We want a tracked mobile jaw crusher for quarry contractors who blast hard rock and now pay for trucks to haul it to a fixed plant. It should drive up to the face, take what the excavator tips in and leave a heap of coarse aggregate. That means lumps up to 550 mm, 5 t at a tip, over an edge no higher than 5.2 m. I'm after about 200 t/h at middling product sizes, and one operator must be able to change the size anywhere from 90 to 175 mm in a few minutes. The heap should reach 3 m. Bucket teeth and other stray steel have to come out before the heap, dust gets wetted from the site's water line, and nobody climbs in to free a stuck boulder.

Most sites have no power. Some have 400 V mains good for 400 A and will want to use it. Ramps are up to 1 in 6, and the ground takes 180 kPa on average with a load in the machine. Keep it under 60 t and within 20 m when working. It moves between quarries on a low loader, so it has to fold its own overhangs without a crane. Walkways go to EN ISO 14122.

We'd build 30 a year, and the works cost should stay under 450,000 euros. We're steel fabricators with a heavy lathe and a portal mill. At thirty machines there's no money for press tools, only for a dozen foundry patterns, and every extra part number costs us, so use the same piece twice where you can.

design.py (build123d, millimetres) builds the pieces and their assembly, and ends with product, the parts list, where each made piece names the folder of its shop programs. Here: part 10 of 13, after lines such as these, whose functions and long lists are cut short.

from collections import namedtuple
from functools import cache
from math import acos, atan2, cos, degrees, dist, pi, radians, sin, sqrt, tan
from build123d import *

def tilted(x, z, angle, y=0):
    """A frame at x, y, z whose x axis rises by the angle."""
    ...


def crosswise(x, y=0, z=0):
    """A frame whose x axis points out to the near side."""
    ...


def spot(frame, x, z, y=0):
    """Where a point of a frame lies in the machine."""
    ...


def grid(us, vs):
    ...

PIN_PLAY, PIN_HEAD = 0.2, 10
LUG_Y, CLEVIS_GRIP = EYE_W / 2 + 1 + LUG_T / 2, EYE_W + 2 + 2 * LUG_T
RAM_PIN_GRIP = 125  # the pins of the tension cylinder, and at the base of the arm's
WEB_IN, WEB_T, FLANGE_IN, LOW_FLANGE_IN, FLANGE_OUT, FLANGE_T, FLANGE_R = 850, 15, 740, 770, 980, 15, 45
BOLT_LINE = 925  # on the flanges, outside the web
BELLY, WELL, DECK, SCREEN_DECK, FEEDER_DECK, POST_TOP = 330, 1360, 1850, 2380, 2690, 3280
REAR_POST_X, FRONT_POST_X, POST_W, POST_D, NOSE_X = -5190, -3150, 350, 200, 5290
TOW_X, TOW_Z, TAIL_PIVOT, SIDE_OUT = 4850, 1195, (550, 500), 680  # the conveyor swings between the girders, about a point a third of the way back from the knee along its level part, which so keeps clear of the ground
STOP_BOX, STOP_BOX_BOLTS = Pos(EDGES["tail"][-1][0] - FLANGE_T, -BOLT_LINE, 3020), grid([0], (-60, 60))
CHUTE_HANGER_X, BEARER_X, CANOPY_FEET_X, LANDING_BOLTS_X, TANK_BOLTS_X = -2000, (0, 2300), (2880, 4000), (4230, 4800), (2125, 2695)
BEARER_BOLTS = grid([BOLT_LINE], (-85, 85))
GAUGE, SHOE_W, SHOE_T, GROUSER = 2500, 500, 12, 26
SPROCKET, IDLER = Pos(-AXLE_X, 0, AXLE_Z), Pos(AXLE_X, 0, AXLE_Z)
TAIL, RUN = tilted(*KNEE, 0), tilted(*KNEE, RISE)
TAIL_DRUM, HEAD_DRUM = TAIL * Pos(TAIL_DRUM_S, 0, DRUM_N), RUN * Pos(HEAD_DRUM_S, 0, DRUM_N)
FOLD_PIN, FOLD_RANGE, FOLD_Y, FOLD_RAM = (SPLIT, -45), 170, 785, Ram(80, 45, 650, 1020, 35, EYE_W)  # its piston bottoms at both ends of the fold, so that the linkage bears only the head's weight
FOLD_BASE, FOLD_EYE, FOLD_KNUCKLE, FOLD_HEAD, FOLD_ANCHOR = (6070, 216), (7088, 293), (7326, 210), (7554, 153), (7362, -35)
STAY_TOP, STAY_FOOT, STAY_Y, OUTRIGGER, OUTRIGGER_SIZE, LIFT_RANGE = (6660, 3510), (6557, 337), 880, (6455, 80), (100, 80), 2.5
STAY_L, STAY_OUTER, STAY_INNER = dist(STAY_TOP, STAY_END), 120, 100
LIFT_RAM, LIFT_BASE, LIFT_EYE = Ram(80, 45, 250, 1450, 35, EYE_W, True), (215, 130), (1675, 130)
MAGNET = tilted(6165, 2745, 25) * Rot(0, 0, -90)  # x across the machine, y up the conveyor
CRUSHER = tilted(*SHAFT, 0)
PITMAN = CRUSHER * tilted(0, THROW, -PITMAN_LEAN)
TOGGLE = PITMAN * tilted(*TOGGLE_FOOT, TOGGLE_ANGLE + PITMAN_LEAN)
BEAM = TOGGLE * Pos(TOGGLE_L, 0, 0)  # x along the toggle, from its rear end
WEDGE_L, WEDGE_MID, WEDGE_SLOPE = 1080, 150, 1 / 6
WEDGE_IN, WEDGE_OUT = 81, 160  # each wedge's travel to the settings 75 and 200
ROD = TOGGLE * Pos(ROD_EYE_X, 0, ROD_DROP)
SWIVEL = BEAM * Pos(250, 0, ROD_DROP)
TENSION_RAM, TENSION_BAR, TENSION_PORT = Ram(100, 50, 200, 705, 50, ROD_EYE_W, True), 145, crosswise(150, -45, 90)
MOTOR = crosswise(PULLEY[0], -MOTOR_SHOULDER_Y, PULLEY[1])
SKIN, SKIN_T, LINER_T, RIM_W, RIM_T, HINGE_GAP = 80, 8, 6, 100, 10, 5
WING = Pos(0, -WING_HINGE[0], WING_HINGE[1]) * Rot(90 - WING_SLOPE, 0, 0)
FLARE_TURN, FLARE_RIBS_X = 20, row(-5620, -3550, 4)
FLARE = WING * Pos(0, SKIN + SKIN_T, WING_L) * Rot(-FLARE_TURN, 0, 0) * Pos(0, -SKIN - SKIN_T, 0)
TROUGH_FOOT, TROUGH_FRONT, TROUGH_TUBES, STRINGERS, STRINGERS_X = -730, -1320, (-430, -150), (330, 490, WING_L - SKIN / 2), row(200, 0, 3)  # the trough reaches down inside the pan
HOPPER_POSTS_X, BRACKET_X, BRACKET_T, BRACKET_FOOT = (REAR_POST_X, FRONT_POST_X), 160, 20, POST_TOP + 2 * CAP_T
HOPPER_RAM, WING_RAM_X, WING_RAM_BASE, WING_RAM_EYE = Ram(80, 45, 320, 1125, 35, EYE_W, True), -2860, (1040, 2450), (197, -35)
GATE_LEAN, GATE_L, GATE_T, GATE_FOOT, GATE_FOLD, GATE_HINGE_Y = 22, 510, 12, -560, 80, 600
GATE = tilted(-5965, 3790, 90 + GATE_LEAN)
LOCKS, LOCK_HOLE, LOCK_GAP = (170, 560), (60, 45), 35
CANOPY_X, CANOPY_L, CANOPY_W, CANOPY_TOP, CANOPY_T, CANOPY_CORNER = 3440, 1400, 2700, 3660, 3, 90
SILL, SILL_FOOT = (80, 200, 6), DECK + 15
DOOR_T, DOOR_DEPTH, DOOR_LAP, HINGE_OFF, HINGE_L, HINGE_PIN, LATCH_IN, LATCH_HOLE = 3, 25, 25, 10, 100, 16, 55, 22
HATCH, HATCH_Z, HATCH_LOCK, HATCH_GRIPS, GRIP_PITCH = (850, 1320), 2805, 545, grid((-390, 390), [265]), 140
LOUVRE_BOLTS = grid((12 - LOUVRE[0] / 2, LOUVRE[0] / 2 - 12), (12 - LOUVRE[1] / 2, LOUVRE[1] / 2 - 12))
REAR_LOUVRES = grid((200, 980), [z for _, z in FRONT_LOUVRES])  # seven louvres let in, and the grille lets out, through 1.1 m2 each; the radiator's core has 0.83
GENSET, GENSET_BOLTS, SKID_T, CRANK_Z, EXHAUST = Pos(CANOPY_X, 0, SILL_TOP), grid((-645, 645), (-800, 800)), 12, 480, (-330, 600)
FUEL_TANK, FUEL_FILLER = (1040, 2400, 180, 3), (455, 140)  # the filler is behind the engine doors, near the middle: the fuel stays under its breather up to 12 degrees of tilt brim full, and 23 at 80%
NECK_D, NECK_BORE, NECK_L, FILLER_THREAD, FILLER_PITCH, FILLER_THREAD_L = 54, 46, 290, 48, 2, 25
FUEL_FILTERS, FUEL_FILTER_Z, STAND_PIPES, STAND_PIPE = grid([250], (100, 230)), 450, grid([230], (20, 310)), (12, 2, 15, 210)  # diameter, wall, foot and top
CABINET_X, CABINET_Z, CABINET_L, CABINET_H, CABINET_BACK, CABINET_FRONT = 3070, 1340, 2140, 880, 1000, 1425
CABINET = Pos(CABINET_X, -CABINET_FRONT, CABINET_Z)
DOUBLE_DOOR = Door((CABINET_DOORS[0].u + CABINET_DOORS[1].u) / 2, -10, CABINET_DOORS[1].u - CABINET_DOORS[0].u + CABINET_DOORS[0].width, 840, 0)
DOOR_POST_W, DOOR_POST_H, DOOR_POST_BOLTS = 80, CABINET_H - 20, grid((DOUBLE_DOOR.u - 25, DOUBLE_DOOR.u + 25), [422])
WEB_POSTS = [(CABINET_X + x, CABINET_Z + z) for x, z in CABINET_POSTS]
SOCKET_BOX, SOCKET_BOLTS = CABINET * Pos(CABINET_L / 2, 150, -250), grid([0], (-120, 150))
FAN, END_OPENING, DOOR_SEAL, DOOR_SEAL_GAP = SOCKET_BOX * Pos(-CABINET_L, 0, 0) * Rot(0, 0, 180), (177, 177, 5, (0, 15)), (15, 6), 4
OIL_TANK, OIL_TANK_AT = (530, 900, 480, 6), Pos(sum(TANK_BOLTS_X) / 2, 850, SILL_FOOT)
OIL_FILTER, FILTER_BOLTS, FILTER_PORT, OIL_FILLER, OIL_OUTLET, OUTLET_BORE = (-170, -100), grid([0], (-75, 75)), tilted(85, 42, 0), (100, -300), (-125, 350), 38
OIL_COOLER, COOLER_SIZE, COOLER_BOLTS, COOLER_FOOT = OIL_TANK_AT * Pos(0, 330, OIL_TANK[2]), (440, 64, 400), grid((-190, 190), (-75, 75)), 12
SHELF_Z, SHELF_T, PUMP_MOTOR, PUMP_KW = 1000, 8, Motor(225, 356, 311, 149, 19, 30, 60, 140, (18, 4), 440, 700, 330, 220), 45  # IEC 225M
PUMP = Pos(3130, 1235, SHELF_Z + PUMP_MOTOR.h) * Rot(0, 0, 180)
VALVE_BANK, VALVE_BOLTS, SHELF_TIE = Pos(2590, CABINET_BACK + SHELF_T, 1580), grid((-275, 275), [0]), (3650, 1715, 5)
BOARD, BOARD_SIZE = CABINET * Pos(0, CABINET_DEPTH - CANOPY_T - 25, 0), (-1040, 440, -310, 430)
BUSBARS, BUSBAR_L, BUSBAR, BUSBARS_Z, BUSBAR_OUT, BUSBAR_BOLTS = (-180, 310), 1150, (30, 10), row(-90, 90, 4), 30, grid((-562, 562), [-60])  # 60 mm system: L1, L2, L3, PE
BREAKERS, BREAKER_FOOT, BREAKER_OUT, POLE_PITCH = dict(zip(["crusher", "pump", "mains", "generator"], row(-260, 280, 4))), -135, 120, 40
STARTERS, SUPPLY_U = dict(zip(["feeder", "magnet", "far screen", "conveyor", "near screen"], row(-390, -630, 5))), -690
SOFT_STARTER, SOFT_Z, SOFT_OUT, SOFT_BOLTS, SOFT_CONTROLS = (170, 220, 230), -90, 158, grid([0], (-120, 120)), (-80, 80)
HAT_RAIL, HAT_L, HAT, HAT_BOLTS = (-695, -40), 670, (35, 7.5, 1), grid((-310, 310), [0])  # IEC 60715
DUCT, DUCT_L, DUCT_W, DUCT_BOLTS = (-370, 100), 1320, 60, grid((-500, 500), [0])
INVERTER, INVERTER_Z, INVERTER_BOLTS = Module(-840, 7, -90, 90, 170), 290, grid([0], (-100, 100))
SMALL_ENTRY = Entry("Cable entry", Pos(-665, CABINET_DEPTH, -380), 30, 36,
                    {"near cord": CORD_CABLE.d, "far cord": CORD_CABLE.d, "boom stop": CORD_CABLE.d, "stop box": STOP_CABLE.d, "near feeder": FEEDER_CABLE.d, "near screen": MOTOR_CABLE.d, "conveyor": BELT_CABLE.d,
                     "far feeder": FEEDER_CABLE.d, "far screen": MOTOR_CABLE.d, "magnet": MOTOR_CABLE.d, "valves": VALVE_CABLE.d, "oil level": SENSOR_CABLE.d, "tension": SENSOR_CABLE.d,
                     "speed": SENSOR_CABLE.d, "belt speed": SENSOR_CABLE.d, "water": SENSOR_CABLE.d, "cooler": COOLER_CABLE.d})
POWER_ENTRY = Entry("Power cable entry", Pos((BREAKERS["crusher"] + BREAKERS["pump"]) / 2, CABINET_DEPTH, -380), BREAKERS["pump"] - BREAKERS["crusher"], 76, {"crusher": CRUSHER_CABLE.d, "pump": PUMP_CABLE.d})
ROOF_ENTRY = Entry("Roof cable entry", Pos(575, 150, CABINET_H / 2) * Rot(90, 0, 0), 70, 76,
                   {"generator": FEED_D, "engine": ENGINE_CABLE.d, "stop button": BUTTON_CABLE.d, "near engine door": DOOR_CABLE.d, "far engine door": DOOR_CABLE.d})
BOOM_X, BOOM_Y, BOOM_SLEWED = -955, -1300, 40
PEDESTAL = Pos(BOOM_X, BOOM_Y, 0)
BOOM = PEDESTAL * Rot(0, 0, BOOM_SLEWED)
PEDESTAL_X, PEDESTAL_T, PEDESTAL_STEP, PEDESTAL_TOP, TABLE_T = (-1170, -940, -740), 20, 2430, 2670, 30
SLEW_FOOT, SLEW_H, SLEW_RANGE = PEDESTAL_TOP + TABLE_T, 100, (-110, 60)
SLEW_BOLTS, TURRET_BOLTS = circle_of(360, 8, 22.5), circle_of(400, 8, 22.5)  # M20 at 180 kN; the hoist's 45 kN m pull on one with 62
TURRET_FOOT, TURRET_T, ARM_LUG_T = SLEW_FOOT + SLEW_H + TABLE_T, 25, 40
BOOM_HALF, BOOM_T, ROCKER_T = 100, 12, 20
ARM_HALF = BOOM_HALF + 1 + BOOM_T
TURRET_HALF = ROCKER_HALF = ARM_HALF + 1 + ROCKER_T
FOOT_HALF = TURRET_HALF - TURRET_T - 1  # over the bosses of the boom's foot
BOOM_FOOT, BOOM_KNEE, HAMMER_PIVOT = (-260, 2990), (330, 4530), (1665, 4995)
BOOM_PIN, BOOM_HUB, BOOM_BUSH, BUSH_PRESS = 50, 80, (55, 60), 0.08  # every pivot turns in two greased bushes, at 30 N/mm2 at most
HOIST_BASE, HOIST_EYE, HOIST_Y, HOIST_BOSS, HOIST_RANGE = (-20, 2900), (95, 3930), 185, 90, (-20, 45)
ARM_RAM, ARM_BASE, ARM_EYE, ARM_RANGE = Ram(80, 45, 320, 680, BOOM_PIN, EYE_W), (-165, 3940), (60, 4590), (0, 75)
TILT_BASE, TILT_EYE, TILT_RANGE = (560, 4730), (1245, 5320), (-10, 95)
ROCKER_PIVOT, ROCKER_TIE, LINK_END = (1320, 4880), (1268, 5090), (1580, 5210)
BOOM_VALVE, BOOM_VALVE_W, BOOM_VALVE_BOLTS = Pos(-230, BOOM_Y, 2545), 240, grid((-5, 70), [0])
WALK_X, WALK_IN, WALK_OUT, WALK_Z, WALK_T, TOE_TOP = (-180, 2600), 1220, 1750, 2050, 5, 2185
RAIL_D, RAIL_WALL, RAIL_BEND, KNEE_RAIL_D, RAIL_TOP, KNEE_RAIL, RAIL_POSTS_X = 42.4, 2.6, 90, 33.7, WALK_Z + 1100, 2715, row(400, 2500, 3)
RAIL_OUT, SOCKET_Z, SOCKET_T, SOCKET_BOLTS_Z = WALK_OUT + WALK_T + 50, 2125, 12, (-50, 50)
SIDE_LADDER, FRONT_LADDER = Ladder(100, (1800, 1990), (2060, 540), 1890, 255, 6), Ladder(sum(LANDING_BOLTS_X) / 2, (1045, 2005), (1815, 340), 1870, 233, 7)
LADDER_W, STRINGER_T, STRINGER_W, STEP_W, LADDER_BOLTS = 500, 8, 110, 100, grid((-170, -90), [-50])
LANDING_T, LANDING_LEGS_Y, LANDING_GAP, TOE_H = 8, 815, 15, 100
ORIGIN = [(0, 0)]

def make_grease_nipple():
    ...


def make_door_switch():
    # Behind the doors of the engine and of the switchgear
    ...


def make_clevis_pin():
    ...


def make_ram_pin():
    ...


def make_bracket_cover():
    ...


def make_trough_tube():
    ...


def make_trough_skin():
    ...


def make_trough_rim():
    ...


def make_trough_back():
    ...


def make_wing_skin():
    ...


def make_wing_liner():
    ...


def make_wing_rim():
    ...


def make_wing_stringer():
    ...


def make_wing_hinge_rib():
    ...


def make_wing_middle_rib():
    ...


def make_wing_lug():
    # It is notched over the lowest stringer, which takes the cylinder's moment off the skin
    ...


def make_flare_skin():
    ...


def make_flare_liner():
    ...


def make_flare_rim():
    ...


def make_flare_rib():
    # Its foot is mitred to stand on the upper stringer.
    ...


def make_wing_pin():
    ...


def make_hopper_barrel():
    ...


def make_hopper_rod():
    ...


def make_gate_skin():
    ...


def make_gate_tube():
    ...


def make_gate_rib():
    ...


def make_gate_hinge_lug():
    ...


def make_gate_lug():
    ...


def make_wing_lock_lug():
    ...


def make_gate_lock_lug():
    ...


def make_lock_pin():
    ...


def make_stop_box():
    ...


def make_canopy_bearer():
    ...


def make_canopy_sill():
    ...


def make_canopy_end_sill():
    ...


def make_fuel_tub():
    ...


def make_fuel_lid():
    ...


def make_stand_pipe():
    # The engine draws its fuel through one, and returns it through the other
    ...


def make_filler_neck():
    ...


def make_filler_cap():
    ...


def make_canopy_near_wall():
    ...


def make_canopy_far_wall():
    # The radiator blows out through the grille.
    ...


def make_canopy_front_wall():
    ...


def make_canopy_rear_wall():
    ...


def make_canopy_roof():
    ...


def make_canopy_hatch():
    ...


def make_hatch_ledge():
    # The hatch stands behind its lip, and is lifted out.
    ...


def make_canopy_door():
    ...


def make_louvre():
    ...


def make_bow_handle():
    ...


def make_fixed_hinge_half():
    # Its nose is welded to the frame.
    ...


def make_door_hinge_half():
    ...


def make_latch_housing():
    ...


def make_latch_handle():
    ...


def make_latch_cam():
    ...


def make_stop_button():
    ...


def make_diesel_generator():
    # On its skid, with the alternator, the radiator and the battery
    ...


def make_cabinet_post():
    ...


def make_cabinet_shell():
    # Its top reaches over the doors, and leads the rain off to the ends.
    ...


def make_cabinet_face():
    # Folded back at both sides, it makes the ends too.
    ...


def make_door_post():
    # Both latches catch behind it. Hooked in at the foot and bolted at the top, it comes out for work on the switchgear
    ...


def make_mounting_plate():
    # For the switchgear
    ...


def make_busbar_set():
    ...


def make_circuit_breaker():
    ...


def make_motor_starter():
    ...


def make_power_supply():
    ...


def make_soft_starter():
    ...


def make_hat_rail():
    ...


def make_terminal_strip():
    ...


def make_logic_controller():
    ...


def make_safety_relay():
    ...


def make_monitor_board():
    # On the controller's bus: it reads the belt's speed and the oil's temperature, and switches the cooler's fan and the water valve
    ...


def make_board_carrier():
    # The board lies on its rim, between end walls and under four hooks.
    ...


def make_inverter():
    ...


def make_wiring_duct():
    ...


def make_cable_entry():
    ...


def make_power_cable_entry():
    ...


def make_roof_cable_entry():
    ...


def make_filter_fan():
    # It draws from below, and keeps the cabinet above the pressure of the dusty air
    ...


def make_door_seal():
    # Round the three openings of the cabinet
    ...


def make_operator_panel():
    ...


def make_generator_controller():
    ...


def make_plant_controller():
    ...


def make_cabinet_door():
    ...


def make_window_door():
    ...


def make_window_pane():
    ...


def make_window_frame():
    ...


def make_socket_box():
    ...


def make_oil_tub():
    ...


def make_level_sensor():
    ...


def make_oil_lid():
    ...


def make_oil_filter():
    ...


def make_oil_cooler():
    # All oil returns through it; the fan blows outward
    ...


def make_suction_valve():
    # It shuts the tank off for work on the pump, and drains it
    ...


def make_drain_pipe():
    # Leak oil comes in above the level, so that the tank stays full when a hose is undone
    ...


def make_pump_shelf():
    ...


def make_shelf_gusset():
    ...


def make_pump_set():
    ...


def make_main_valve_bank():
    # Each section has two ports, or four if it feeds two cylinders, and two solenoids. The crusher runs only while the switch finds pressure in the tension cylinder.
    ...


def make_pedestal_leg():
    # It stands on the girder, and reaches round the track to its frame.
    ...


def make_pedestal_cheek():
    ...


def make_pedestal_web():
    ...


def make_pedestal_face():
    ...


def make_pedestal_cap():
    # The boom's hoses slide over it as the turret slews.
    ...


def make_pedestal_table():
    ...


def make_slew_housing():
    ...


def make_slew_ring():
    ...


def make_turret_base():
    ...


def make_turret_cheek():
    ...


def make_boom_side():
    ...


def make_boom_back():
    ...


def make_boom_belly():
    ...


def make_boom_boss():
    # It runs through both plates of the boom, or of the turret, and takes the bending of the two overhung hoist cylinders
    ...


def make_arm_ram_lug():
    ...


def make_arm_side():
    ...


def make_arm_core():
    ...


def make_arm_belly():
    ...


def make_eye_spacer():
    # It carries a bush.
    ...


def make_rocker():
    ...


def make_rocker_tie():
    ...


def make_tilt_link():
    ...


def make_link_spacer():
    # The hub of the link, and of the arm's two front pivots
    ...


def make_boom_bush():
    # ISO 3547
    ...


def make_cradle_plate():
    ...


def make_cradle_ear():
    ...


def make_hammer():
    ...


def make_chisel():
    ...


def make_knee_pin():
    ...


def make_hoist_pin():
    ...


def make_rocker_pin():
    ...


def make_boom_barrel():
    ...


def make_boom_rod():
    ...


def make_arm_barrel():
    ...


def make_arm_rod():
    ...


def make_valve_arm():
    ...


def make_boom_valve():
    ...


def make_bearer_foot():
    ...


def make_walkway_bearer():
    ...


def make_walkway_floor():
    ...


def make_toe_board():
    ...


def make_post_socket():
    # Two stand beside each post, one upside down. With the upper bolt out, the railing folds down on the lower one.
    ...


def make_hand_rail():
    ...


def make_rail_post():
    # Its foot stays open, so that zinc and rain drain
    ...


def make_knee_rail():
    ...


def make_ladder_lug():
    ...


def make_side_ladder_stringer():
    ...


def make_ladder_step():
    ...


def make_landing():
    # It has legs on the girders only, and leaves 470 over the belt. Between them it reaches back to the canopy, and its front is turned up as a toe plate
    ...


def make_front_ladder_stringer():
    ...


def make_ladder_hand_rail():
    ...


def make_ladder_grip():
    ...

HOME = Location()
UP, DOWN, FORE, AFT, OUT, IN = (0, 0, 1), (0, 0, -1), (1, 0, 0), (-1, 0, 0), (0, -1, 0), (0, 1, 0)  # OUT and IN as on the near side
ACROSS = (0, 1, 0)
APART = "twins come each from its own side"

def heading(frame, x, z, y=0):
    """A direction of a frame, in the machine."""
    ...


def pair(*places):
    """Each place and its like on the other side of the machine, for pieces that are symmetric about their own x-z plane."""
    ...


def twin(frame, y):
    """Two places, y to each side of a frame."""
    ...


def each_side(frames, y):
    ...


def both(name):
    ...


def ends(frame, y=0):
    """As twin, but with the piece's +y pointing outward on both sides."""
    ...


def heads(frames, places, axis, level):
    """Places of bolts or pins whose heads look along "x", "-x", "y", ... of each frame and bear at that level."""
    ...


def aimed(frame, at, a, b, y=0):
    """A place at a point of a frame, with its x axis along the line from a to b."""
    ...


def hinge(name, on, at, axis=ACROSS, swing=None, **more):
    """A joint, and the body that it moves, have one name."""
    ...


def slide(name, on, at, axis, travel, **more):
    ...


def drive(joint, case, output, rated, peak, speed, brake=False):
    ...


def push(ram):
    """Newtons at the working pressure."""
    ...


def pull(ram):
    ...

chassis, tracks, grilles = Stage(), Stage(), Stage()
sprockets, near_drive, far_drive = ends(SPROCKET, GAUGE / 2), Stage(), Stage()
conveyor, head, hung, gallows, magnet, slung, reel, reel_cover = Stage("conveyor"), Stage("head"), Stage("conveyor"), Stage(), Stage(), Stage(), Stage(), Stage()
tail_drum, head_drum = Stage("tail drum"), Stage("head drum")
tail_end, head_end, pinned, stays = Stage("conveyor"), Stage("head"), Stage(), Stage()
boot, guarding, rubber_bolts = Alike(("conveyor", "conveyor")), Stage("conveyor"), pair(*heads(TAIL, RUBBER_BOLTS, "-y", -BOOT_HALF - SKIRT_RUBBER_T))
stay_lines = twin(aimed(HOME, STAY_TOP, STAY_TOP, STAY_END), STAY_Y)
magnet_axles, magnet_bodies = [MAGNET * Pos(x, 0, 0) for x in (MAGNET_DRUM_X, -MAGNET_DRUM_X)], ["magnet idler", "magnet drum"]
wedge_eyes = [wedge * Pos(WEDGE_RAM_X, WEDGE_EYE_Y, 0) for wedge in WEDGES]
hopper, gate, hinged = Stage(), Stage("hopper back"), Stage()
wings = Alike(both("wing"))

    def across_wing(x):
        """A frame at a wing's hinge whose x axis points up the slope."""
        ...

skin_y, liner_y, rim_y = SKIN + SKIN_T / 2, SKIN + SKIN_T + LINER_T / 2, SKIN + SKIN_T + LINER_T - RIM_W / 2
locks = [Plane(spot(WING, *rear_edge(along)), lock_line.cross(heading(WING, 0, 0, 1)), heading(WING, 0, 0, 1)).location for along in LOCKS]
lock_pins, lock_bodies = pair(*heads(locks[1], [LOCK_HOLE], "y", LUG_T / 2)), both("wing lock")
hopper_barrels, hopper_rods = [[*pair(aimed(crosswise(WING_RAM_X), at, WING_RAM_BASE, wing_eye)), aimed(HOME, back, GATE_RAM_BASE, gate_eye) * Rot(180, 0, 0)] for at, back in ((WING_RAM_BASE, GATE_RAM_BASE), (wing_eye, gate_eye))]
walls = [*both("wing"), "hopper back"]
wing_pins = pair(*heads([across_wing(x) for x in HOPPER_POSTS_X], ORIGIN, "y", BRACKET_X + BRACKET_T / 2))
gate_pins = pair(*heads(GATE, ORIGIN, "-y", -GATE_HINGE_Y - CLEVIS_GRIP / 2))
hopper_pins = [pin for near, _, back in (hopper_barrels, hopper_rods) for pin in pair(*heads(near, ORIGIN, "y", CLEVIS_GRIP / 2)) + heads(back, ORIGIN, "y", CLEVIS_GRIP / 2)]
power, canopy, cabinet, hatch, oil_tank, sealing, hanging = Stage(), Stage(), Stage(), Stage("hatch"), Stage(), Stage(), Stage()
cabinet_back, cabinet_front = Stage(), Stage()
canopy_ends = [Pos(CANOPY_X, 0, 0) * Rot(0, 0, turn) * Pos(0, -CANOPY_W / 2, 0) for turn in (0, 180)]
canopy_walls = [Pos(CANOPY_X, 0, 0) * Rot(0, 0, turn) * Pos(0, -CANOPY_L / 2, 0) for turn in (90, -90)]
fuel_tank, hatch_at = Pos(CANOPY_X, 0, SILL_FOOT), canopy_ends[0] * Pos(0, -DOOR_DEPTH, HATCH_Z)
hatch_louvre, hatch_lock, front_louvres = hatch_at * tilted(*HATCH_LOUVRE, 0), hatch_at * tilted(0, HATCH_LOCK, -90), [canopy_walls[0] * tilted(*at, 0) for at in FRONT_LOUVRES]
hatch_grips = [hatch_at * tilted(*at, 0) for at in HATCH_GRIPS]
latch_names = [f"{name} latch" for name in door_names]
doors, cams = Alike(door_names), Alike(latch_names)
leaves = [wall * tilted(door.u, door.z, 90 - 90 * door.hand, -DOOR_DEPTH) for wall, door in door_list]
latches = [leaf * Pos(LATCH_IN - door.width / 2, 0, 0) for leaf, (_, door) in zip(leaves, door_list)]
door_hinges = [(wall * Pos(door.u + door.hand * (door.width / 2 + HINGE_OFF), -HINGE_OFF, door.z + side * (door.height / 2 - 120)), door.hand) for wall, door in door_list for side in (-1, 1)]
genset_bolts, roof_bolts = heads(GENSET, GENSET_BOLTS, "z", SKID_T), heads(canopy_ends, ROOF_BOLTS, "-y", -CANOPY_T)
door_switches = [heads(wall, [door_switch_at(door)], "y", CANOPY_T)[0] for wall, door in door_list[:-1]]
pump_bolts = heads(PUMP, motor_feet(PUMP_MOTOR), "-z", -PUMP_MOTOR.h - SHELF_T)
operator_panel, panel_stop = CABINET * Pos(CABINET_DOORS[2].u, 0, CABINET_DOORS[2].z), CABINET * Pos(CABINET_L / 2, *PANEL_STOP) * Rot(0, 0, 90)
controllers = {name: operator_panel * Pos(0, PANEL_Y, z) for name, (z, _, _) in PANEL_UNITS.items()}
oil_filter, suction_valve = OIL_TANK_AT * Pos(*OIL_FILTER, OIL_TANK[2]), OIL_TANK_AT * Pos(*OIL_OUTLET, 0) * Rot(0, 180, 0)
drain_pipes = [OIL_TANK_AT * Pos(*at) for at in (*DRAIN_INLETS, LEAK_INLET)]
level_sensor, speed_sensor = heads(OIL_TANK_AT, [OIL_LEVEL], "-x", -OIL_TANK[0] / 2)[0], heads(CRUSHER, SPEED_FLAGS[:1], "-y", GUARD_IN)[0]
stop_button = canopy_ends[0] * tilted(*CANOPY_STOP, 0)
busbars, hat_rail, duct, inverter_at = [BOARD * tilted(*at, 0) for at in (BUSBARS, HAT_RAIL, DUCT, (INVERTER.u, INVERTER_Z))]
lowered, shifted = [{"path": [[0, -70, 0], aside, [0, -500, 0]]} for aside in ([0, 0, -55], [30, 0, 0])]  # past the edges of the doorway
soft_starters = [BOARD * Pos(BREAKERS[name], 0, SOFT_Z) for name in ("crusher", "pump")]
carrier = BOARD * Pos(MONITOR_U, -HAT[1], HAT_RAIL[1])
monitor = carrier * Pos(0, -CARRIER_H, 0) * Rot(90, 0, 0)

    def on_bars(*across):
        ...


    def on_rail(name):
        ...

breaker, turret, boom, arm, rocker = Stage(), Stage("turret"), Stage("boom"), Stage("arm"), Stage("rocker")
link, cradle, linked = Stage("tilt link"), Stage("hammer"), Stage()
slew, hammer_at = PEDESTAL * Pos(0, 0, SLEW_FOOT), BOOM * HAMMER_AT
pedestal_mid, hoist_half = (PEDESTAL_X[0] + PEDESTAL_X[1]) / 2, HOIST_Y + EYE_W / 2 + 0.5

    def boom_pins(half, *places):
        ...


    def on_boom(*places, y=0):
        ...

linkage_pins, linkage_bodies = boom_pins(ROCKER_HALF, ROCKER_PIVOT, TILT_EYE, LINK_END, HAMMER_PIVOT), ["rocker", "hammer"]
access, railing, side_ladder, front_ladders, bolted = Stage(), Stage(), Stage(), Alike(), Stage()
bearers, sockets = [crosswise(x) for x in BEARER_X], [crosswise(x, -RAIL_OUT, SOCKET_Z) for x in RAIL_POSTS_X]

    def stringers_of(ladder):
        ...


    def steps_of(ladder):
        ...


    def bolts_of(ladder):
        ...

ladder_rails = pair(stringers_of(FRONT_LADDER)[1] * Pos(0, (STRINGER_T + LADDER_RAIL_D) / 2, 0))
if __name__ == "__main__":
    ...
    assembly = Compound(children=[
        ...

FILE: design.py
        *hopper.put(make_bracket_cover, pair(crosswise(FRONT_POST_X)), OUT, weld="Hopper bracket, Hopper foot"),  # Bracket cover
        *hopper.put(make_trough_tube, pair(*[WING * Pos(0, SKIN / 2, along) for along in TROUGH_TUBES]), heading(WING, 0, 0, 1), weld="Hopper bracket"),  # Trough tube
        *hopper.put(make_trough_skin, pair(WING * Pos(0, SKIN + GATE_T / 2, 0)), weld="Trough tube, Hopper bracket"),  # Trough skin
        *hopper.put(make_trough_rim, pair(WING * Pos(0, rim_y, 0)), weld="Trough skin, Trough tube"),  # Trough rim
        *hopper.put(make_trough_back, GATE * Pos(0, 0, -SKIN), weld="Trough skin"),  # Trough back
        *hopper.put(make_gate_hinge_lug, twin(GATE, GATE_HINGE_Y), "z", weld="Trough back"),  # Gate hinge lug
        *wings.put(make_wing_skin, pair(WING * Pos(0, skin_y, 0))),  # Wing skin
        *wings.put(make_wing_liner, pair(WING * Pos(0, liner_y, 0)), weld="Wing skin"),  # Wing liner

        *wings.put(make_wing_stringer, pair(*[WING * Pos(x, SKIN / 2, along) for x, along in zip(STRINGERS_X, STRINGERS)]), DOWN, weld="Wing skin"),  # Wing stringer
        *wings.put(make_wing_hinge_rib, pair(*each_side([across_wing(x) for x in HOPPER_POSTS_X], BRACKET_X - BRACKET_T - 1)), "-z", weld="Wing skin, Wing stringer"),  # Wing hinge rib
        *wings.put(make_wing_middle_rib, pair(across_wing(FLARE_RIBS_X[2])), "-z", weld="Wing skin, Wing stringer"),  # Wing middle rib
        *wings.put(make_wing_lug, pair(*twin(across_wing(WING_RAM_X), LUG_Y)), "-z", weld="Wing skin, Wing stringer"),  # Wing lug
        *wings.put(make_wing_lock_lug, pair(*locks), "-z", weld="Wing skin"),  # Wing lock lug
        *wings.put(make_wing_rim, pair(WING * Pos(0, rim_y, 0)), "z", weld="Wing skin"),  # Wing rim
        *wings.put(make_flare_rib, pair(*[FLARE * Pos(x, SKIN - 30, 0) * Rot(-90, 0, 0) * Rot(0, 0, -90) for x in FLARE_RIBS_X]), "x", weld="Wing stringer"),  # Flare rib
        *wings.put(make_flare_skin, pair(FLARE * Pos(0, skin_y, 0)), "z", weld="Flare rib, Wing skin"),  # Flare skin
        *wings.put(make_flare_liner, pair(FLARE * Pos(0, liner_y, 0)), "z", weld="Flare skin"),  # Flare liner
        *wings.put(make_flare_rim, pair(FLARE * Pos(0, rim_y, 0)), "z", weld="Flare skin"),  # Flare rim
        *gate.put(make_gate_skin, GATE * Pos(0, 0, -SKIN)),  # Gate skin
        *gate.put(make_gate_tube, GATE * Pos(GATE_L - SKIN / 2, 0, -SKIN / 2), "z", weld="Gate skin"),  # Gate tube
        *gate.put(make_gate_rib, each_side(twin(GATE, GATE_HINGE_Y), LUG_Y), "z", weld="Gate skin, Gate tube"),  # Gate rib
        *gate.put(make_gate_lug, twin(GATE, LUG_Y), "z", weld="Gate skin, Gate tube"),  # Gate lug
        *gate.put(make_gate_lock_lug, pair(*[lock * Pos(0, -LOCK_GAP, 0) for lock in locks]), AFT, weld="Gate skin"),  # Gate lock lug
        *hinged.put(make_wing_pin, wing_pins, "z", then=OUT),  # Wing pin
        *hinged.nuts(36, wing_pins, 2 * BRACKET_X + BRACKET_T),  # Nut M36
        *hinged.put(make_clevis_pin, gate_pins, "z", body="hopper back"),  # Clevis pin
        *hinged.nuts(30, gate_pins, CLEVIS_GRIP, body="hopper back"),  # Nut M30
        *hinged.put(make_lock_pin, lock_pins, "z", body=lock_bodies, travel=500),  # Lock pin
        *hinged.put(make_hopper_barrel, hopper_barrels, "-z", body=[f"{wall} barrel" for wall in walls]),  # Hopper barrel
        *hinged.put(make_hopper_rod, hopper_rods, None, body=[f"{wall} rod" for wall in walls]),  # Hopper rod
        *hinged.put(make_clevis_pin, hopper_pins, "z", body=3 * ["frame"] + walls),  # Clevis pin
        *hinged.nuts(30, hopper_pins, CLEVIS_GRIP, body=3 * ["frame"] + walls),  # Nut M30
        *hinged.put(make_stop_box, STOP_BOX, AFT),  # Stop box
        *hinged.bolts(12, 25, heads(STOP_BOX, STOP_BOX_BOLTS, "x", FLANGE_T)),  # Bolt M12x25
        # Generator canopy
        *canopy.put(make_canopy_bearer, twin(Pos(CANOPY_X, 0, 0), BOLT_LINE)),  # Canopy bearer
        *canopy.bolts(16, 30, heads(HOME, grid(CANOPY_FEET_X, (-BOLT_LINE, BOLT_LINE)), "z", SILL_FOOT)),  # Bolt M16x30
        *canopy.put(make_canopy_sill, [wall * Pos(0, 0, SILL_FOOT) for wall in canopy_walls], weld="Canopy bearer"),  # Canopy sill
        *canopy.nuts(16, genset_bolts, SKID_T + SILL[2], weld="Canopy sill"),  # Nut M16
        *canopy.put(make_fuel_tub, fuel_tank, weld="Canopy bearer"),  # Fuel tub
        *canopy.put(make_fuel_lid, fuel_tank, weld="Fuel tub"),  # Fuel lid
        *canopy.put(make_stand_pipe, [fuel_tank * Pos(*at) for at in STAND_PIPES], weld="Fuel lid"),  # Stand pipe
        *canopy.put(make_filler_neck, fuel_tank * Pos(*FUEL_FILLER, FUEL_TANK[2]), weld="Fuel lid"),  # Filler neck
        *canopy.put(make_filler_cap, fuel_tank * Pos(*FUEL_FILLER, FUEL_TANK[2] + NECK_L)),  # Filler cap
        *canopy.put(make_canopy_end_sill, [end * Pos(0, 0, SILL_FOOT) for end in canopy_ends], OUT, weld="Canopy sill"),  # Canopy end sill
        *canopy.put(make_canopy_near_wall, canopy_ends[0], OUT, weld="Canopy end sill"),  # Canopy near wall
        *canopy.put(make_canopy_far_wall, canopy_ends[1], OUT, weld="Canopy end sill"),  # Canopy far wall
        *canopy.put(make_canopy_front_wall, canopy_walls[0], weld="Canopy near wall, Canopy far wall"),  # Canopy front wall
        *canopy.put(make_canopy_rear_wall, canopy_walls[1], weld="Canopy near wall, Canopy far wall"),  # Canopy rear wall
        *canopy.put(make_louvre, front_louvres, FORE, weld="Canopy front wall"),  # Louvre
        *canopy.put(make_louvre, [canopy_walls[1] * tilted(*at, 0) for at in REAR_LOUVRES], AFT, weld="Canopy rear wall"),  # Louvre
        *canopy.put(make_door_switch, door_switches[:2], "z"),  # Door switch
        *canopy.put(make_diesel_generator, GENSET, travel=2000),  # Diesel generator
        *canopy.bolts(16, 55, genset_bolts, 1700),  # Bolt M16x55
        *canopy.put(make_stop_button, stop_button, OUT, snap="Canopy near wall"),  # Stop button
        *canopy.put(make_canopy_roof, Pos(CANOPY_X, 0, CANOPY_TOP) * Rot(-90, 0, 0)),  # Canopy roof
        *canopy.bolts(6, 12, roof_bolts),  # Bolt M6x12
        *hatch.put(make_canopy_hatch, hatch_at),  # Canopy hatch
        *hatch.put(make_louvre, hatch_louvre, OUT),  # Louvre
        *hatch.bolts(6, 12, heads(hatch_louvre, LOUVRE_BOLTS, "-y", -3)),  # Bolt M6x12
        *hatch.put(make_bow_handle, hatch_grips, OUT),  # Bow handle
        *hatch.bolts(6, 12, heads(hatch_grips, grid([0], (-GRIP_PITCH / 2, GRIP_PITCH / 2)), "y", DOOR_T)),  # Bolt M6x12
        *hatch.put(make_latch_housing, hatch_lock, OUT, snap="Canopy hatch"),  # Latch housing
        *hatch.put(make_latch_handle, hatch_lock, None, body="hatch latch"),  # Latch handle
        *hatch.put(make_latch_cam, hatch_lock, IN, body="hatch latch", press="Latch handle"),  # Latch cam
        # Control cabinet
        *chassis.put(make_cabinet_post, [place for x, z in WEB_POSTS for place in ends(Pos(x, 0, z))], OUT, weld="Girder web"),  # Cabinet post
        *cabinet_back.put(make_cabinet_shell, CABINET),  # Cabinet shell
        *cabinet_back.put(make_mounting_plate, BOARD, AFT, travel=1600, weld="Cabinet shell"),  # Mounting plate
        *cabinet_front.put(make_cabinet_face, CABINET, weld="Cabinet shell"),  # Cabinet face
        *cabinet_front.put(make_operator_panel, operator_panel, "y", weld="Cabinet face"),  # Operator panel
        *cabinet.put(make_stop_button, panel_stop, FORE, snap="Cabinet face"),  # Stop button
        *cabinet.put(make_socket_box, SOCKET_BOX, FORE),  # Socket box
        *cabinet.bolts(10, 20, heads(SOCKET_BOX, SOCKET_BOLTS, "-x", -CANOPY_T), 900, then=OUT),  # Bolt M10x20
        *hanging.put(make_filter_fan, FAN, AFT, travel=100, then=OUT, snap="Cabinet face"),  # Filter fan
        *cabinet.put(make_cable_entry, CABINET * SMALL_ENTRY.place, "y", snap="Cabinet shell"),  # Cable entry
        *cabinet.put(make_power_cable_entry, CABINET * POWER_ENTRY.place, "y", snap="Cabinet shell"),  # Power cable entry
        *cabinet.put(make_roof_cable_entry, CABINET * ROOF_ENTRY.place, "y", snap="Cabinet shell"),  # Roof cable entry
        *power.bolts(16, 30, heads(HOME, WEB_POSTS[:2], "-y", -CABINET_BACK - CANOPY_T), 600),  # Bolt M16x30
        *power.bolts(16, 30, heads(HOME, WEB_POSTS[2:], "-y", -CABINET_BACK - CANOPY_T), 150, then=AFT),  # Bolt M16x30
        *power.put(make_generator_controller, controllers["generator"], OUT, travel=200, snap="Operator panel"),  # Generator controller
        *power.put(make_plant_controller, controllers["plant"], OUT, travel=200, snap="Operator panel"),  # Plant controller
        # Switchgear
        *power.put(make_busbar_set, busbars, lowered),  # Busbar set
        *power.bolts(6, 12, heads(busbars, BUSBAR_BOLTS, "-y", -4), 500),  # Bolt M6x12
        *power.put(make_wiring_duct, duct, shifted),  # Wiring duct
        *power.bolts(6, 12, heads(duct, DUCT_BOLTS, "-y", -2), 500),  # Bolt M6x12
        *power.put(make_hat_rail, hat_rail, shifted),  # Hat rail
        *power.bolts(6, 12, heads(hat_rail, HAT_BOLTS, "-y", -HAT[2]), 500),  # Bolt M6x12
        *power.put(make_circuit_breaker, on_bars(*BREAKERS.values()), lowered, snap="Busbar set"),  # Circuit breaker
        *power.put(make_motor_starter, on_bars(*STARTERS.values()), lowered, snap="Busbar set"),  # Motor starter
        *power.put(make_power_supply, on_bars(SUPPLY_U), lowered, snap="Busbar set"),  # Power supply
        *power.put(make_inverter, inverter_at, lowered),  # Inverter
        *power.bolts(6, 12, heads(inverter_at, INVERTER_BOLTS, "-y", -4), way={"path": [[0, -200, 0], *lowered["path"][1:]]}),  # Bolt M6x12
        *power.put(make_safety_relay, on_rail("Safety relay"), shifted, snap="Hat rail"),  # Safety relay
        *power.put(make_logic_controller, on_rail("Logic controller"), OUT, travel=500, snap="Hat rail"),  # Logic controller
        *power.put(make_terminal_strip, on_rail("Terminal strip"), OUT, travel=500, snap="Hat rail"),  # Terminal strip
        *power.put(make_board_carrier, carrier, OUT, travel=500, snap="Hat rail"),  # Board carrier
        *power.put(make_monitor_board, monitor, OUT, travel=500, snap="Board carrier"),  # Monitor board
        *power.put(make_soft_starter, soft_starters, OUT, travel=500),  # Soft starter
        *power.bolts(6, 12, heads(soft_starters, SOFT_BOLTS, "-y", -4), 500),  # Bolt M6x12
        *power.put(make_door_switch, door_switches[2:], {"path": [[0, 40, 0], [0, 0, 100], [0, -500, 0]]}),  # Door switch
        # Doors
        *sealing.put(make_door_post, CABINET, {"turn": {"at": list(spot(CABINET, DOUBLE_DOOR.u + DOOR_POST_W / 2, -DOOR_POST_H / 2)), "axis": ACROSS, "angle": 35}, "path": [[0, 0, 40], [0, -200, 0]]}),  # Door post
        *sealing.bolts(6, 12, heads(CABINET, DOOR_POST_BOLTS, "-y", 0)),  # Bolt M6x12
        *sealing.put(make_fixed_hinge_half, [place for place, _ in door_hinges], "-y", weld="Canopy front wall, Cabinet face"),  # Fixed hinge half
        *sealing.put(make_door_seal, CABINET, OUT, travel=100, glue="Cabinet face, Door post"),  # Door seal
        *doors.put(make_canopy_door, leaves[:2]),  # Canopy door
        *doors.put(make_cabinet_door, leaves[2:4], first=2),  # Cabinet door
        *doors.put(make_window_door, leaves[4:], first=4),  # Window door
        *doors.put(make_door_hinge_half, [place * Rot(0, 0, 90 * hand) for place, hand in door_hinges[::2] + door_hinges[1::2]], weld="Canopy door, Cabinet door, Window door"),  # Door hinge half
        *doors.put(make_latch_housing, latches, "-y", snap="Canopy door, Cabinet door, Window door"),  # Latch housing
        *doors.put(make_latch_handle, latches, None, body=latch_names),  # Latch handle
        *cams.put(make_latch_cam, latches[:2], "y", press="Latch handle"),  # Latch cam
        *cams.put(make_latch_cam, latches[2:3], {"path": [[0, 140, 0], [0, 0, -220], [-900, 0, 0], [0, -900, 0]]}, first=2, press="Latch handle"),  # Latch cam
        *cams.put(make_latch_cam, latches[3:4], {"path": [[0, 20, 0], [-300, 0, 0], [0, -400, 0]]}, first=3, press="Latch handle"),  # Latch cam
        *cams.put(make_latch_cam, latches[4:], {"path": [[0, 10, 0], [240, 0, 0], [0, -400, 0]]}, first=4, press="Latch handle"),  # Latch cam
        *hanging.put(make_window_pane, leaves[4], "-y", body="window door", glue="Window door"),  # Window pane
        *hanging.put(make_window_frame, leaves[4], "-y", body="window door", glue="Window pane"),  # Window frame
        *hanging.put(make_hatch_ledge, canopy_ends[0] * Pos(0, 0, HATCH_Z - HATCH[1] / 2), DOWN, weld="Canopy near wall"),  # Hatch ledge
        # Oil supply
        *oil_tank.put(make_bearer_foot, [pair(crosswise(x - along))[1] for x, (_, along) in zip(TANK_BOLTS_X, BEARER_BOLTS)]),  # Bearer foot
        *oil_tank.bolts(16, 30, heads(HOME, grid(TANK_BOLTS_X, [BOLT_LINE]), "z", SILL_FOOT)),  # Bolt M16x30
        *oil_tank.put(make_oil_tub, OIL_TANK_AT, weld="Bearer foot"),  # Oil tub
        *oil_tank.put(make_oil_lid, OIL_TANK_AT, weld="Oil tub"),  # Oil lid
        *oil_tank.put(make_filler_neck, OIL_TANK_AT * Pos(*OIL_FILLER, OIL_TANK[2]), weld="Oil lid"),  # Filler neck
        *oil_tank.put(make_drain_pipe, drain_pipes, DOWN, weld="Oil tub"),  # Drain pipe
        *oil_tank.put(make_filler_cap, OIL_TANK_AT * Pos(*OIL_FILLER, OIL_TANK[2] + NECK_L)),  # Filler cap
        *oil_tank.put(make_oil_filter, oil_filter),  # Oil filter
        *oil_tank.bolts(6, 12, heads(oil_filter, FILTER_BOLTS, "z", 5), 100),  # Bolt M6x12
        *oil_tank.put(make_level_sensor, level_sensor, "z"),  # Level sensor
        *oil_tank.put(make_oil_cooler, OIL_COOLER),  # Oil cooler
        *oil_tank.put(make_pump_shelf, HOME, OUT),  # Pump shelf
        *oil_tank.put(make_shelf_gusset, [Pos(CABINET_X + x, 0, 0) for x in (-840, 840)], OUT, weld="Pump shelf"),  # Shelf gusset
        *oil_tank.bolts(16, 30, heads(HOME, WEB_POSTS, "y", CABINET_BACK + SHELF_T)),  # Bolt M16x30
        *oil_tank.put(make_suction_valve, suction_valve, DOWN, weld="Oil tub"),  # Suction valve
        *oil_tank.put(make_main_valve_bank, VALVE_BANK, OUT),  # Main valve bank
        *oil_tank.bolts(10, 20, heads(VALVE_BANK, VALVE_BOLTS, "y", 12)),  # Bolt M10x20
        *oil_tank.put(make_pump_set, PUMP, OUT),  # Pump set
        *oil_tank.bolts(16, 55, pump_bolts),  # Bolt M16x55
        *oil_tank.nuts(16, pump_bolts, SHELF_T + PUMP_MOTOR.foot),  # Nut M16
        # Breaker boom
        *chassis.put(make_pedestal_leg, [crosswise(x) for x in PEDESTAL_X[:2]], OUT, weld="Deck flange, Track side"),  # Pedestal leg
        *chassis.put(make_pedestal_cheek, crosswise(PEDESTAL_X[2]), OUT, weld="Deck flange"),  # Pedestal cheek
        *chassis.put(make_pedestal_web, crosswise(pedestal_mid), OUT, weld="Pedestal leg"),  # Pedestal web
        *chassis.put(make_pedestal_face, crosswise(pedestal_mid), OUT, weld="Pedestal leg"),  # Pedestal face
        *chassis.put(make_pedestal_cap, Pos(pedestal_mid, -1635, PEDESTAL_STEP + 55) * Rot(-90, 0, 0), weld="Pedestal leg"),  # Pedestal cap
        *chassis.put(make_pedestal_table, PEDESTAL, weld="Pedestal leg, Pedestal cheek"),  # Pedestal table
        *chassis.put(make_valve_arm, Pos(0, BOOM_Y, 0), FORE, weld="Pedestal cheek"),  # Valve arm
        *breaker.put(make_boom_valve, BOOM_VALVE),  # Boom valve
        *breaker.bolts(12, 25, heads(BOOM_VALVE, BOOM_VALVE_BOLTS, "-z", -12)),  # Bolt M12x25
        *breaker.put(make_slew_housing, slew),  # Slew housing
        *breaker.put(make_slew_ring, BOOM * Pos(0, 0, SLEW_FOOT), None, body="turret"),  # Slew ring
        *breaker.bolts(20, 75, heads(slew, SLEW_BOLTS, "-z", -TABLE_T), then=OUT),  # Bolt M20x75
        *turret.put(make_turret_base, BOOM),  # Turret base
        *turret.put(make_turret_cheek, twin(BOOM, TURRET_HALF - TURRET_T / 2), weld="Turret base"),  # Turret cheek
        *turret.put(make_boom_boss, BOOM * tilted(*HOIST_BASE, 0), "-y", travel=700, weld="Turret cheek"),  # Boom boss
        *turret.bolts(20, 50, heads(BOOM, TURRET_BOLTS, "z", TURRET_FOOT)),  # Bolt M20x50
        *boom.put(make_boom_side, twin(BOOM, BOOM_HALF - BOOM_T / 2)[0]),  # Boom side
        *boom.put(make_boom_back, BOOM, "y", weld="Boom side"),  # Boom back
        *boom.put(make_boom_belly, BOOM, "y", weld="Boom side"),  # Boom belly
        *boom.put(make_boom_side, twin(BOOM, BOOM_HALF - BOOM_T / 2)[1], "y", weld="Boom back, Boom belly"),  # Boom side
        *boom.put(make_eye_spacer, on_boom(BOOM_FOOT, y=FOOT_HALF + BOOM_T - ARM_HALF) + on_boom(BOOM_KNEE, y=BOOM_HALF + BOOM_T - ARM_HALF), "y", weld="Boom side"),  # Eye spacer
        *boom.put(make_boom_boss, BOOM * tilted(*HOIST_EYE, 0), "-y", weld="Boom side"),  # Boom boss
        *boom.put(make_arm_ram_lug, twin(BOOM, (RAM_PIN_GRIP - ARM_LUG_T) / 2), weld="Boom back"),  # Arm ram lug
        *boom.put(make_boom_bush, on_boom(BOOM_FOOT, y=FOOT_HALF - BOOM_BUSH[1] / 2) + on_boom(BOOM_KNEE, y=BOOM_HALF - BOOM_BUSH[1] / 2), "y", press="Eye spacer"),  # Boom bush
        *arm.put(make_arm_core, BOOM),  # Arm core
        *arm.put(make_arm_side, twin(BOOM, ARM_HALF - BOOM_T / 2)[0], "-y", weld="Arm core"),  # Arm side
        *arm.put(make_link_spacer, [BOOM * tilted(*at, 0) for at in (ROCKER_PIVOT, HAMMER_PIVOT)], "y", weld="Arm side"),  # Link spacer
        *arm.put(make_arm_side, twin(BOOM, ARM_HALF - BOOM_T / 2)[1], "y", weld="Arm core, Link spacer"),  # Arm side
        *arm.put(make_arm_belly, BOOM, DOWN, weld="Arm side"),  # Arm belly
        *arm.put(make_eye_spacer, on_boom(ARM_EYE, TILT_BASE), travel=200, weld="Arm side"),  # Eye spacer
        *arm.put(make_boom_bush, on_boom(ARM_EYE, TILT_BASE, ROCKER_PIVOT, HAMMER_PIVOT, y=ARM_HALF - BOOM_BUSH[1] / 2), "y", press="Eye spacer, Link spacer, Arm side"),  # Boom bush
        *rocker.put(make_rocker_tie, BOOM * tilted(*ROCKER_TIE, 0)),  # Rocker tie
        *rocker.put(make_rocker, twin(BOOM, ROCKER_HALF - ROCKER_T / 2), APART, weld="Rocker tie"),  # Rocker
        *link.put(make_link_spacer, BOOM * tilted(*LINK_END, 0)),  # Link spacer
        *link.put(make_tilt_link, twin(BOOM, ARM_HALF - BOOM_T / 2), APART, weld="Link spacer"),  # Tilt link
        *link.put(make_eye_spacer, on_boom(TILT_EYE), weld="Tilt link"),  # Eye spacer
        *link.put(make_boom_bush, on_boom(TILT_EYE, LINK_END, y=ARM_HALF - BOOM_BUSH[1] / 2), "y", press="Link spacer, Eye spacer, Tilt link"),  # Boom bush
        *cradle.put(make_cradle_plate, hammer_at),  # Cradle plate
        *cradle.put(make_cradle_ear, twin(BOOM, ROCKER_HALF - ROCKER_T / 2), "-x", weld="Cradle plate"),  # Cradle ear
        *cradle.put(make_hammer, hammer_at, "x"),  # Hammer
        *cradle.put(make_chisel, hammer_at, None, body="chisel"),  # Chisel
        *linked.put(make_rocker_pin, boom_pins(TURRET_HALF, BOOM_FOOT), "z", body="turret"),  # Rocker pin
        *linked.nuts(36, boom_pins(TURRET_HALF, BOOM_FOOT), 2 * TURRET_HALF, body="turret"),  # Nut M36
        *linked.put(make_knee_pin, boom_pins(ARM_HALF, BOOM_KNEE), "z", body="arm"),  # Knee pin
        *linked.nuts(36, boom_pins(ARM_HALF, BOOM_KNEE), 2 * ARM_HALF, body="arm"),  # Nut M36
        *linked.put(make_boom_barrel, twin(aimed(BOOM, HOIST_BASE, HOIST_BASE, HOIST_EYE), HOIST_Y), APART, body=both("hoist barrel")),  # Boom barrel
        *linked.put(make_boom_rod, twin(aimed(BOOM, HOIST_EYE, HOIST_BASE, HOIST_EYE), HOIST_Y), None, body=both("hoist rod")),  # Boom rod
        *linked.put(make_hoist_pin, boom_pins(hoist_half, HOIST_BASE, HOIST_EYE), "z", body=["turret", "boom"]),  # Hoist pin
        *linked.nuts(36, boom_pins(hoist_half, HOIST_BASE, HOIST_EYE), 2 * hoist_half, body=["turret", "boom"]),  # Nut M36
        *linked.put(make_arm_barrel, aimed(BOOM, ARM_BASE, ARM_BASE, ARM_EYE), "z", body="arm barrel"),  # Arm barrel
        *linked.put(make_arm_rod, aimed(BOOM, ARM_EYE, ARM_BASE, ARM_EYE), None, body="arm rod"),  # Arm rod
        *linked.put(make_ram_pin, boom_pins(RAM_PIN_GRIP / 2, ARM_BASE), "z", body="boom"),  # Ram pin
        *linked.nuts(36, boom_pins(RAM_PIN_GRIP / 2, ARM_BASE), RAM_PIN_GRIP, body="boom"),  # Nut M36
        *linked.put(make_boom_barrel, aimed(BOOM, TILT_BASE, TILT_BASE, TILT_EYE), "z", body="tilt barrel"),  # Boom barrel
        *linked.put(make_boom_rod, aimed(BOOM, TILT_EYE, TILT_BASE, TILT_EYE), None, body="tilt rod"),  # Boom rod
        *linked.put(make_knee_pin, boom_pins(ARM_HALF, ARM_EYE, TILT_BASE), "z", body="arm"),  # Knee pin
        *linked.nuts(36, boom_pins(ARM_HALF, ARM_EYE, TILT_BASE), 2 * ARM_HALF, body="arm"),  # Nut M36
        *linked.put(make_rocker_pin, linkage_pins, "z", body=linkage_bodies),  # Rocker pin
        *linked.nuts(36, linkage_pins, 2 * ROCKER_HALF, body=linkage_bodies),  # Nut M36
        *linked.put(make_grease_nipple, heads(linkage_pins, ORIGIN, "z", PIN_HEAD), "z", body=linkage_bodies),  # Grease nipple
        *linked.put(make_grease_nipple, heads(boom_pins(TURRET_HALF, BOOM_FOOT) + boom_pins(ARM_HALF, BOOM_KNEE, ARM_EYE, TILT_BASE), ORIGIN, "z", PIN_HEAD), "z", body=["turret"] + 3 * ["arm"]),  # Grease nipple
        # Walkway, landing and ladders
        *access.put(make_bearer_foot, bearers, OUT),  # Bearer foot
        *access.put(make_walkway_bearer, [bearer * Pos(0, 0, (WALK_Z - WALK_T + SILL_FOOT) / 2) for bearer in bearers], OUT, weld="Bearer foot"),  # Walkway bearer
        *access.bolts(16, 30, heads(bearers, BEARER_BOLTS, "z", SILL_FOOT), then=OUT),  # Bolt M16x30
        *access.put(make_walkway_floor, HOME, OUT, travel=700, weld="Walkway bearer"),  # Walkway floor
        *access.put(make_toe_board, HOME, OUT, weld="Walkway floor"),  # Toe board
        *access.put(make_post_socket, [socket * Rot(turn, 0, 0) * Pos(0, -(RAIL_D + SOCKET_T) / 2, 0) for socket in sockets for turn in (0, 180)], OUT, weld="Toe board"),  # Post socket

        *access.put(make_ladder_lug, twin(crosswise(SIDE_LADDER.x), LADDER_W / 2 - 6), DOWN, weld="Walkway floor"),  # Ladder lug
        *access.put(make_landing, Pos(FRONT_LADDER.x, 0, 0), OUT, travel=2500),  # Landing
        *access.bolts(16, 30, heads(HOME, grid(LANDING_BOLTS_X, (-BOLT_LINE, BOLT_LINE)), "z", DECK + LANDING_T)),  # Bolt M16x30
        *railing.put(make_hand_rail, HOME),  # Hand rail
        *railing.put(make_rail_post, [Pos(x, 0, 0) for x in RAIL_POSTS_X[1:]], DOWN, weld="Hand rail"),  # Rail post
        *railing.put(make_knee_rail, [Pos(x, -RAIL_OUT, KNEE_RAIL) for x in RAIL_POSTS_X[:2]], DOWN, travel=800, weld="Hand rail, Rail post"),  # Knee rail
        *side_ladder.put(make_side_ladder_stringer, stringers_of(SIDE_LADDER)[0]),  # Side ladder stringer
        *side_ladder.put(make_ladder_step, steps_of(SIDE_LADDER), FORE, weld="Side ladder stringer"),  # Ladder step
        *side_ladder.put(make_side_ladder_stringer, stringers_of(SIDE_LADDER)[1], FORE, weld="Ladder step"),  # Side ladder stringer
        *front_ladders.put(make_front_ladder_stringer, pair(stringers_of(FRONT_LADDER)[0])),  # Front ladder stringer
        *front_ladders.put(make_ladder_step, pair(*steps_of(FRONT_LADDER)), FORE, weld="Front ladder stringer"),  # Ladder step
        *front_ladders.put(make_front_ladder_stringer, pair(stringers_of(FRONT_LADDER)[1]), FORE, weld="Ladder step"),  # Front ladder stringer
        *front_ladders.put(make_ladder_hand_rail, ladder_rails, FORE, weld="Front ladder stringer"),  # Ladder hand rail
        *front_ladders.put(make_ladder_grip, ladder_rails, FORE, weld="Front ladder stringer"),  # Ladder grip
        *bolted.bolts(12, 70, heads([socket * Rot(turn, 0, 0) for socket in sockets for turn in (0, 180)], [(0, SOCKET_BOLTS_Z[1])], "y", RAIL_D / 2 + SOCKET_T)),  # Bolt M12x70
        *bolted.bolts(12, 25, bolts_of(SIDE_LADDER) + pair(*bolts_of(FRONT_LADDER))),  # Bolt M12x25
    ])

    joints, loops, couples, springs, stops, drives = [], [], [], [], [], []

    def cylinder(name, ram, on, base, works, eye, axis=ACROSS):
        """The barrel swings on one body; the rod slides in it and is pinned to another."""
        out = (eye - base).length - ram.closed
        joints.extend([hinge(f"{name} barrel", on, base, axis), slide(f"{name} rod", f"{name} barrel", eye, (eye - base).normalized(), (-out, ram.stroke - out))])
        loops.append({"between": [f"{name} rod", works], "at": list(eye), "axis": list(axis)})

    # Tracks: 1 km/h on the level; 60 kN m a side at a third of that speed, where the pump's power ends.
    for k, side in enumerate(("near", "far"), 1):
        joints += [hinge(f"{side} track", "frame", sprockets[k - 1].position), hinge(f"{side} idler", "frame", twin(IDLER, GAUGE / 2)[k - 1].position)]
        couples += [{"follows": f"{side} idler", "drive": f"{side} track", "between": [f"Idler wheel-{k}", f"Sprocket-{k}"], "belt": f"Track chain-{k}"}]
        drives += [drive(f"{side} track", f"Final drive case-{k}", f"Sprocket-{k}", 45000, 60000, 50, True)]

    # Conveyor: two stays lower it about its tail; two cylinders fold the head under it through a lever and a link each.
    joints += [hinge("conveyor", "frame", spot(HOME, *TAIL_PIVOT), swing=(0, LIFT_RANGE)), hinge("head", "conveyor", spot(RUN, *FOLD_PIN), swing=(0, FOLD_RANGE)),
               hinge("head drum", "head", HEAD_DRUM.position), hinge("tail drum", "conveyor", TAIL_DRUM.position),
               *[hinge(body, "frame", axle.position, heading(MAGNET, 0, 0, 1)) for body, axle in zip(magnet_bodies, magnet_axles)]]
    for side, sign, line in zip(("near", "far"), (-1, 1), stay_lines):
        y = sign * FOLD_Y
        joints += [hinge(f"{side} stay", "frame", line.position), slide(f"{side} stay slide", f"{side} stay", spot(line, 1000, 0), heading(line, 1, 0), (-10, LIFT_RAM.stroke - 10)),
                   hinge(f"{side} fold link", "conveyor", spot(RUN, *FOLD_ANCHOR, y)), hinge(f"{side} fold lever", "head", spot(RUN, *FOLD_HEAD, y))]
        loops += [{"between": [f"{side} stay slide", "conveyor"], "at": list(spot(line, STAY_L, 0)), "axis": ACROSS},
                  {"between": [f"{side} fold link", f"{side} fold lever"], "at": list(spot(RUN, *FOLD_KNUCKLE, y)), "axis": ACROSS}]
        cylinder(f"{side} fold", FOLD_RAM, "conveyor", spot(RUN, *FOLD_BASE, y), f"{side} fold lever", spot(RUN, *FOLD_EYE, y))
    couples += [{"follows": "tail drum", "drive": "head drum", "between": ["Drum shell-1", "Drum shell-2"], "belt": "Main belt-1"},
                {"follows": "magnet idler", "drive": "magnet drum", "between": ["Magnet drum shell-1", "Magnet drum shell-2"], "belt": "Magnet belt-1"}]
    drives += [drive("head drum", "Belt gear motor-1", "Belt gear shaft-1", 0.95 * 9550 * 15 / 92, 3000, 6 * 92, True),
               drive("magnet drum", "Magnet gear motor-1", "Magnet gear shaft-1", 0.95 * 9550 * 3 / 86, 650, 6 * 86),
               *[drive(stay, f"Lift barrel-{k}", f"Lift rod-{k}", pull(LIFT_RAM), push(LIFT_RAM), 55, True) for k, stay in enumerate(both("stay slide"), 1)],
               drive("head", "Fold barrel-1", "Fold rod-1", 2 * pull(FOLD_RAM) * 0.15, 2 * push(FOLD_RAM) * 0.15, 5, True)]  # 200 mm of stroke a radian at the least, less a quarter for friction
    conveyor.steps += [*tail_drum.aside("tail drum", AFT), *tail_end.steps]
    head.steps += [*head_drum.aside("head drum", heading(RUN, 1, 0)), *head_end.steps]
    hung.steps += [*boot.aside(both("feed skirt"), 2 * [{"path": [[0, 0, 65], [-4000, 0, 0]]}]), *guarding.steps]

    # Crusher: eccentric, pitman and toggle are a four-bar; the tension cylinder draws the toggle beam against the wedges.
    beam_travel = (-2 * WEDGE_IN * WEDGE_SLOPE, 2 * WEDGE_OUT * WEDGE_SLOPE)
    joints += [hinge("eccentric shaft", "frame", CRUSHER.position), hinge("crusher motor", "frame", MOTOR.position),
               hinge("pitman", "eccentric shaft", PITMAN.position),
               slide("toggle beam", "frame", BEAM.position, heading(BEAM, 1, 0), beam_travel), hinge("toggle", "toggle beam", BEAM.position),
               slide("rear wedge", "frame", wedge_eyes[0].position, OUT, (-WEDGE_IN, WEDGE_OUT)), slide("front wedge", "toggle beam", wedge_eyes[1].position, IN, (-WEDGE_IN, WEDGE_OUT))]
    cylinder("tension", TENSION_RAM, "frame", SWIVEL.position, "pitman", ROD.position)
    loops += [{"between": ["toggle", "pitman"], "at": list(TOGGLE.position), "axis": ACROSS}]
    couples += [{"follows": "crusher motor", "drive": "eccentric shaft", "between": ["Motor pulley-1", "Grooved flywheel-1"], "belt": "Drive belt-1"}]
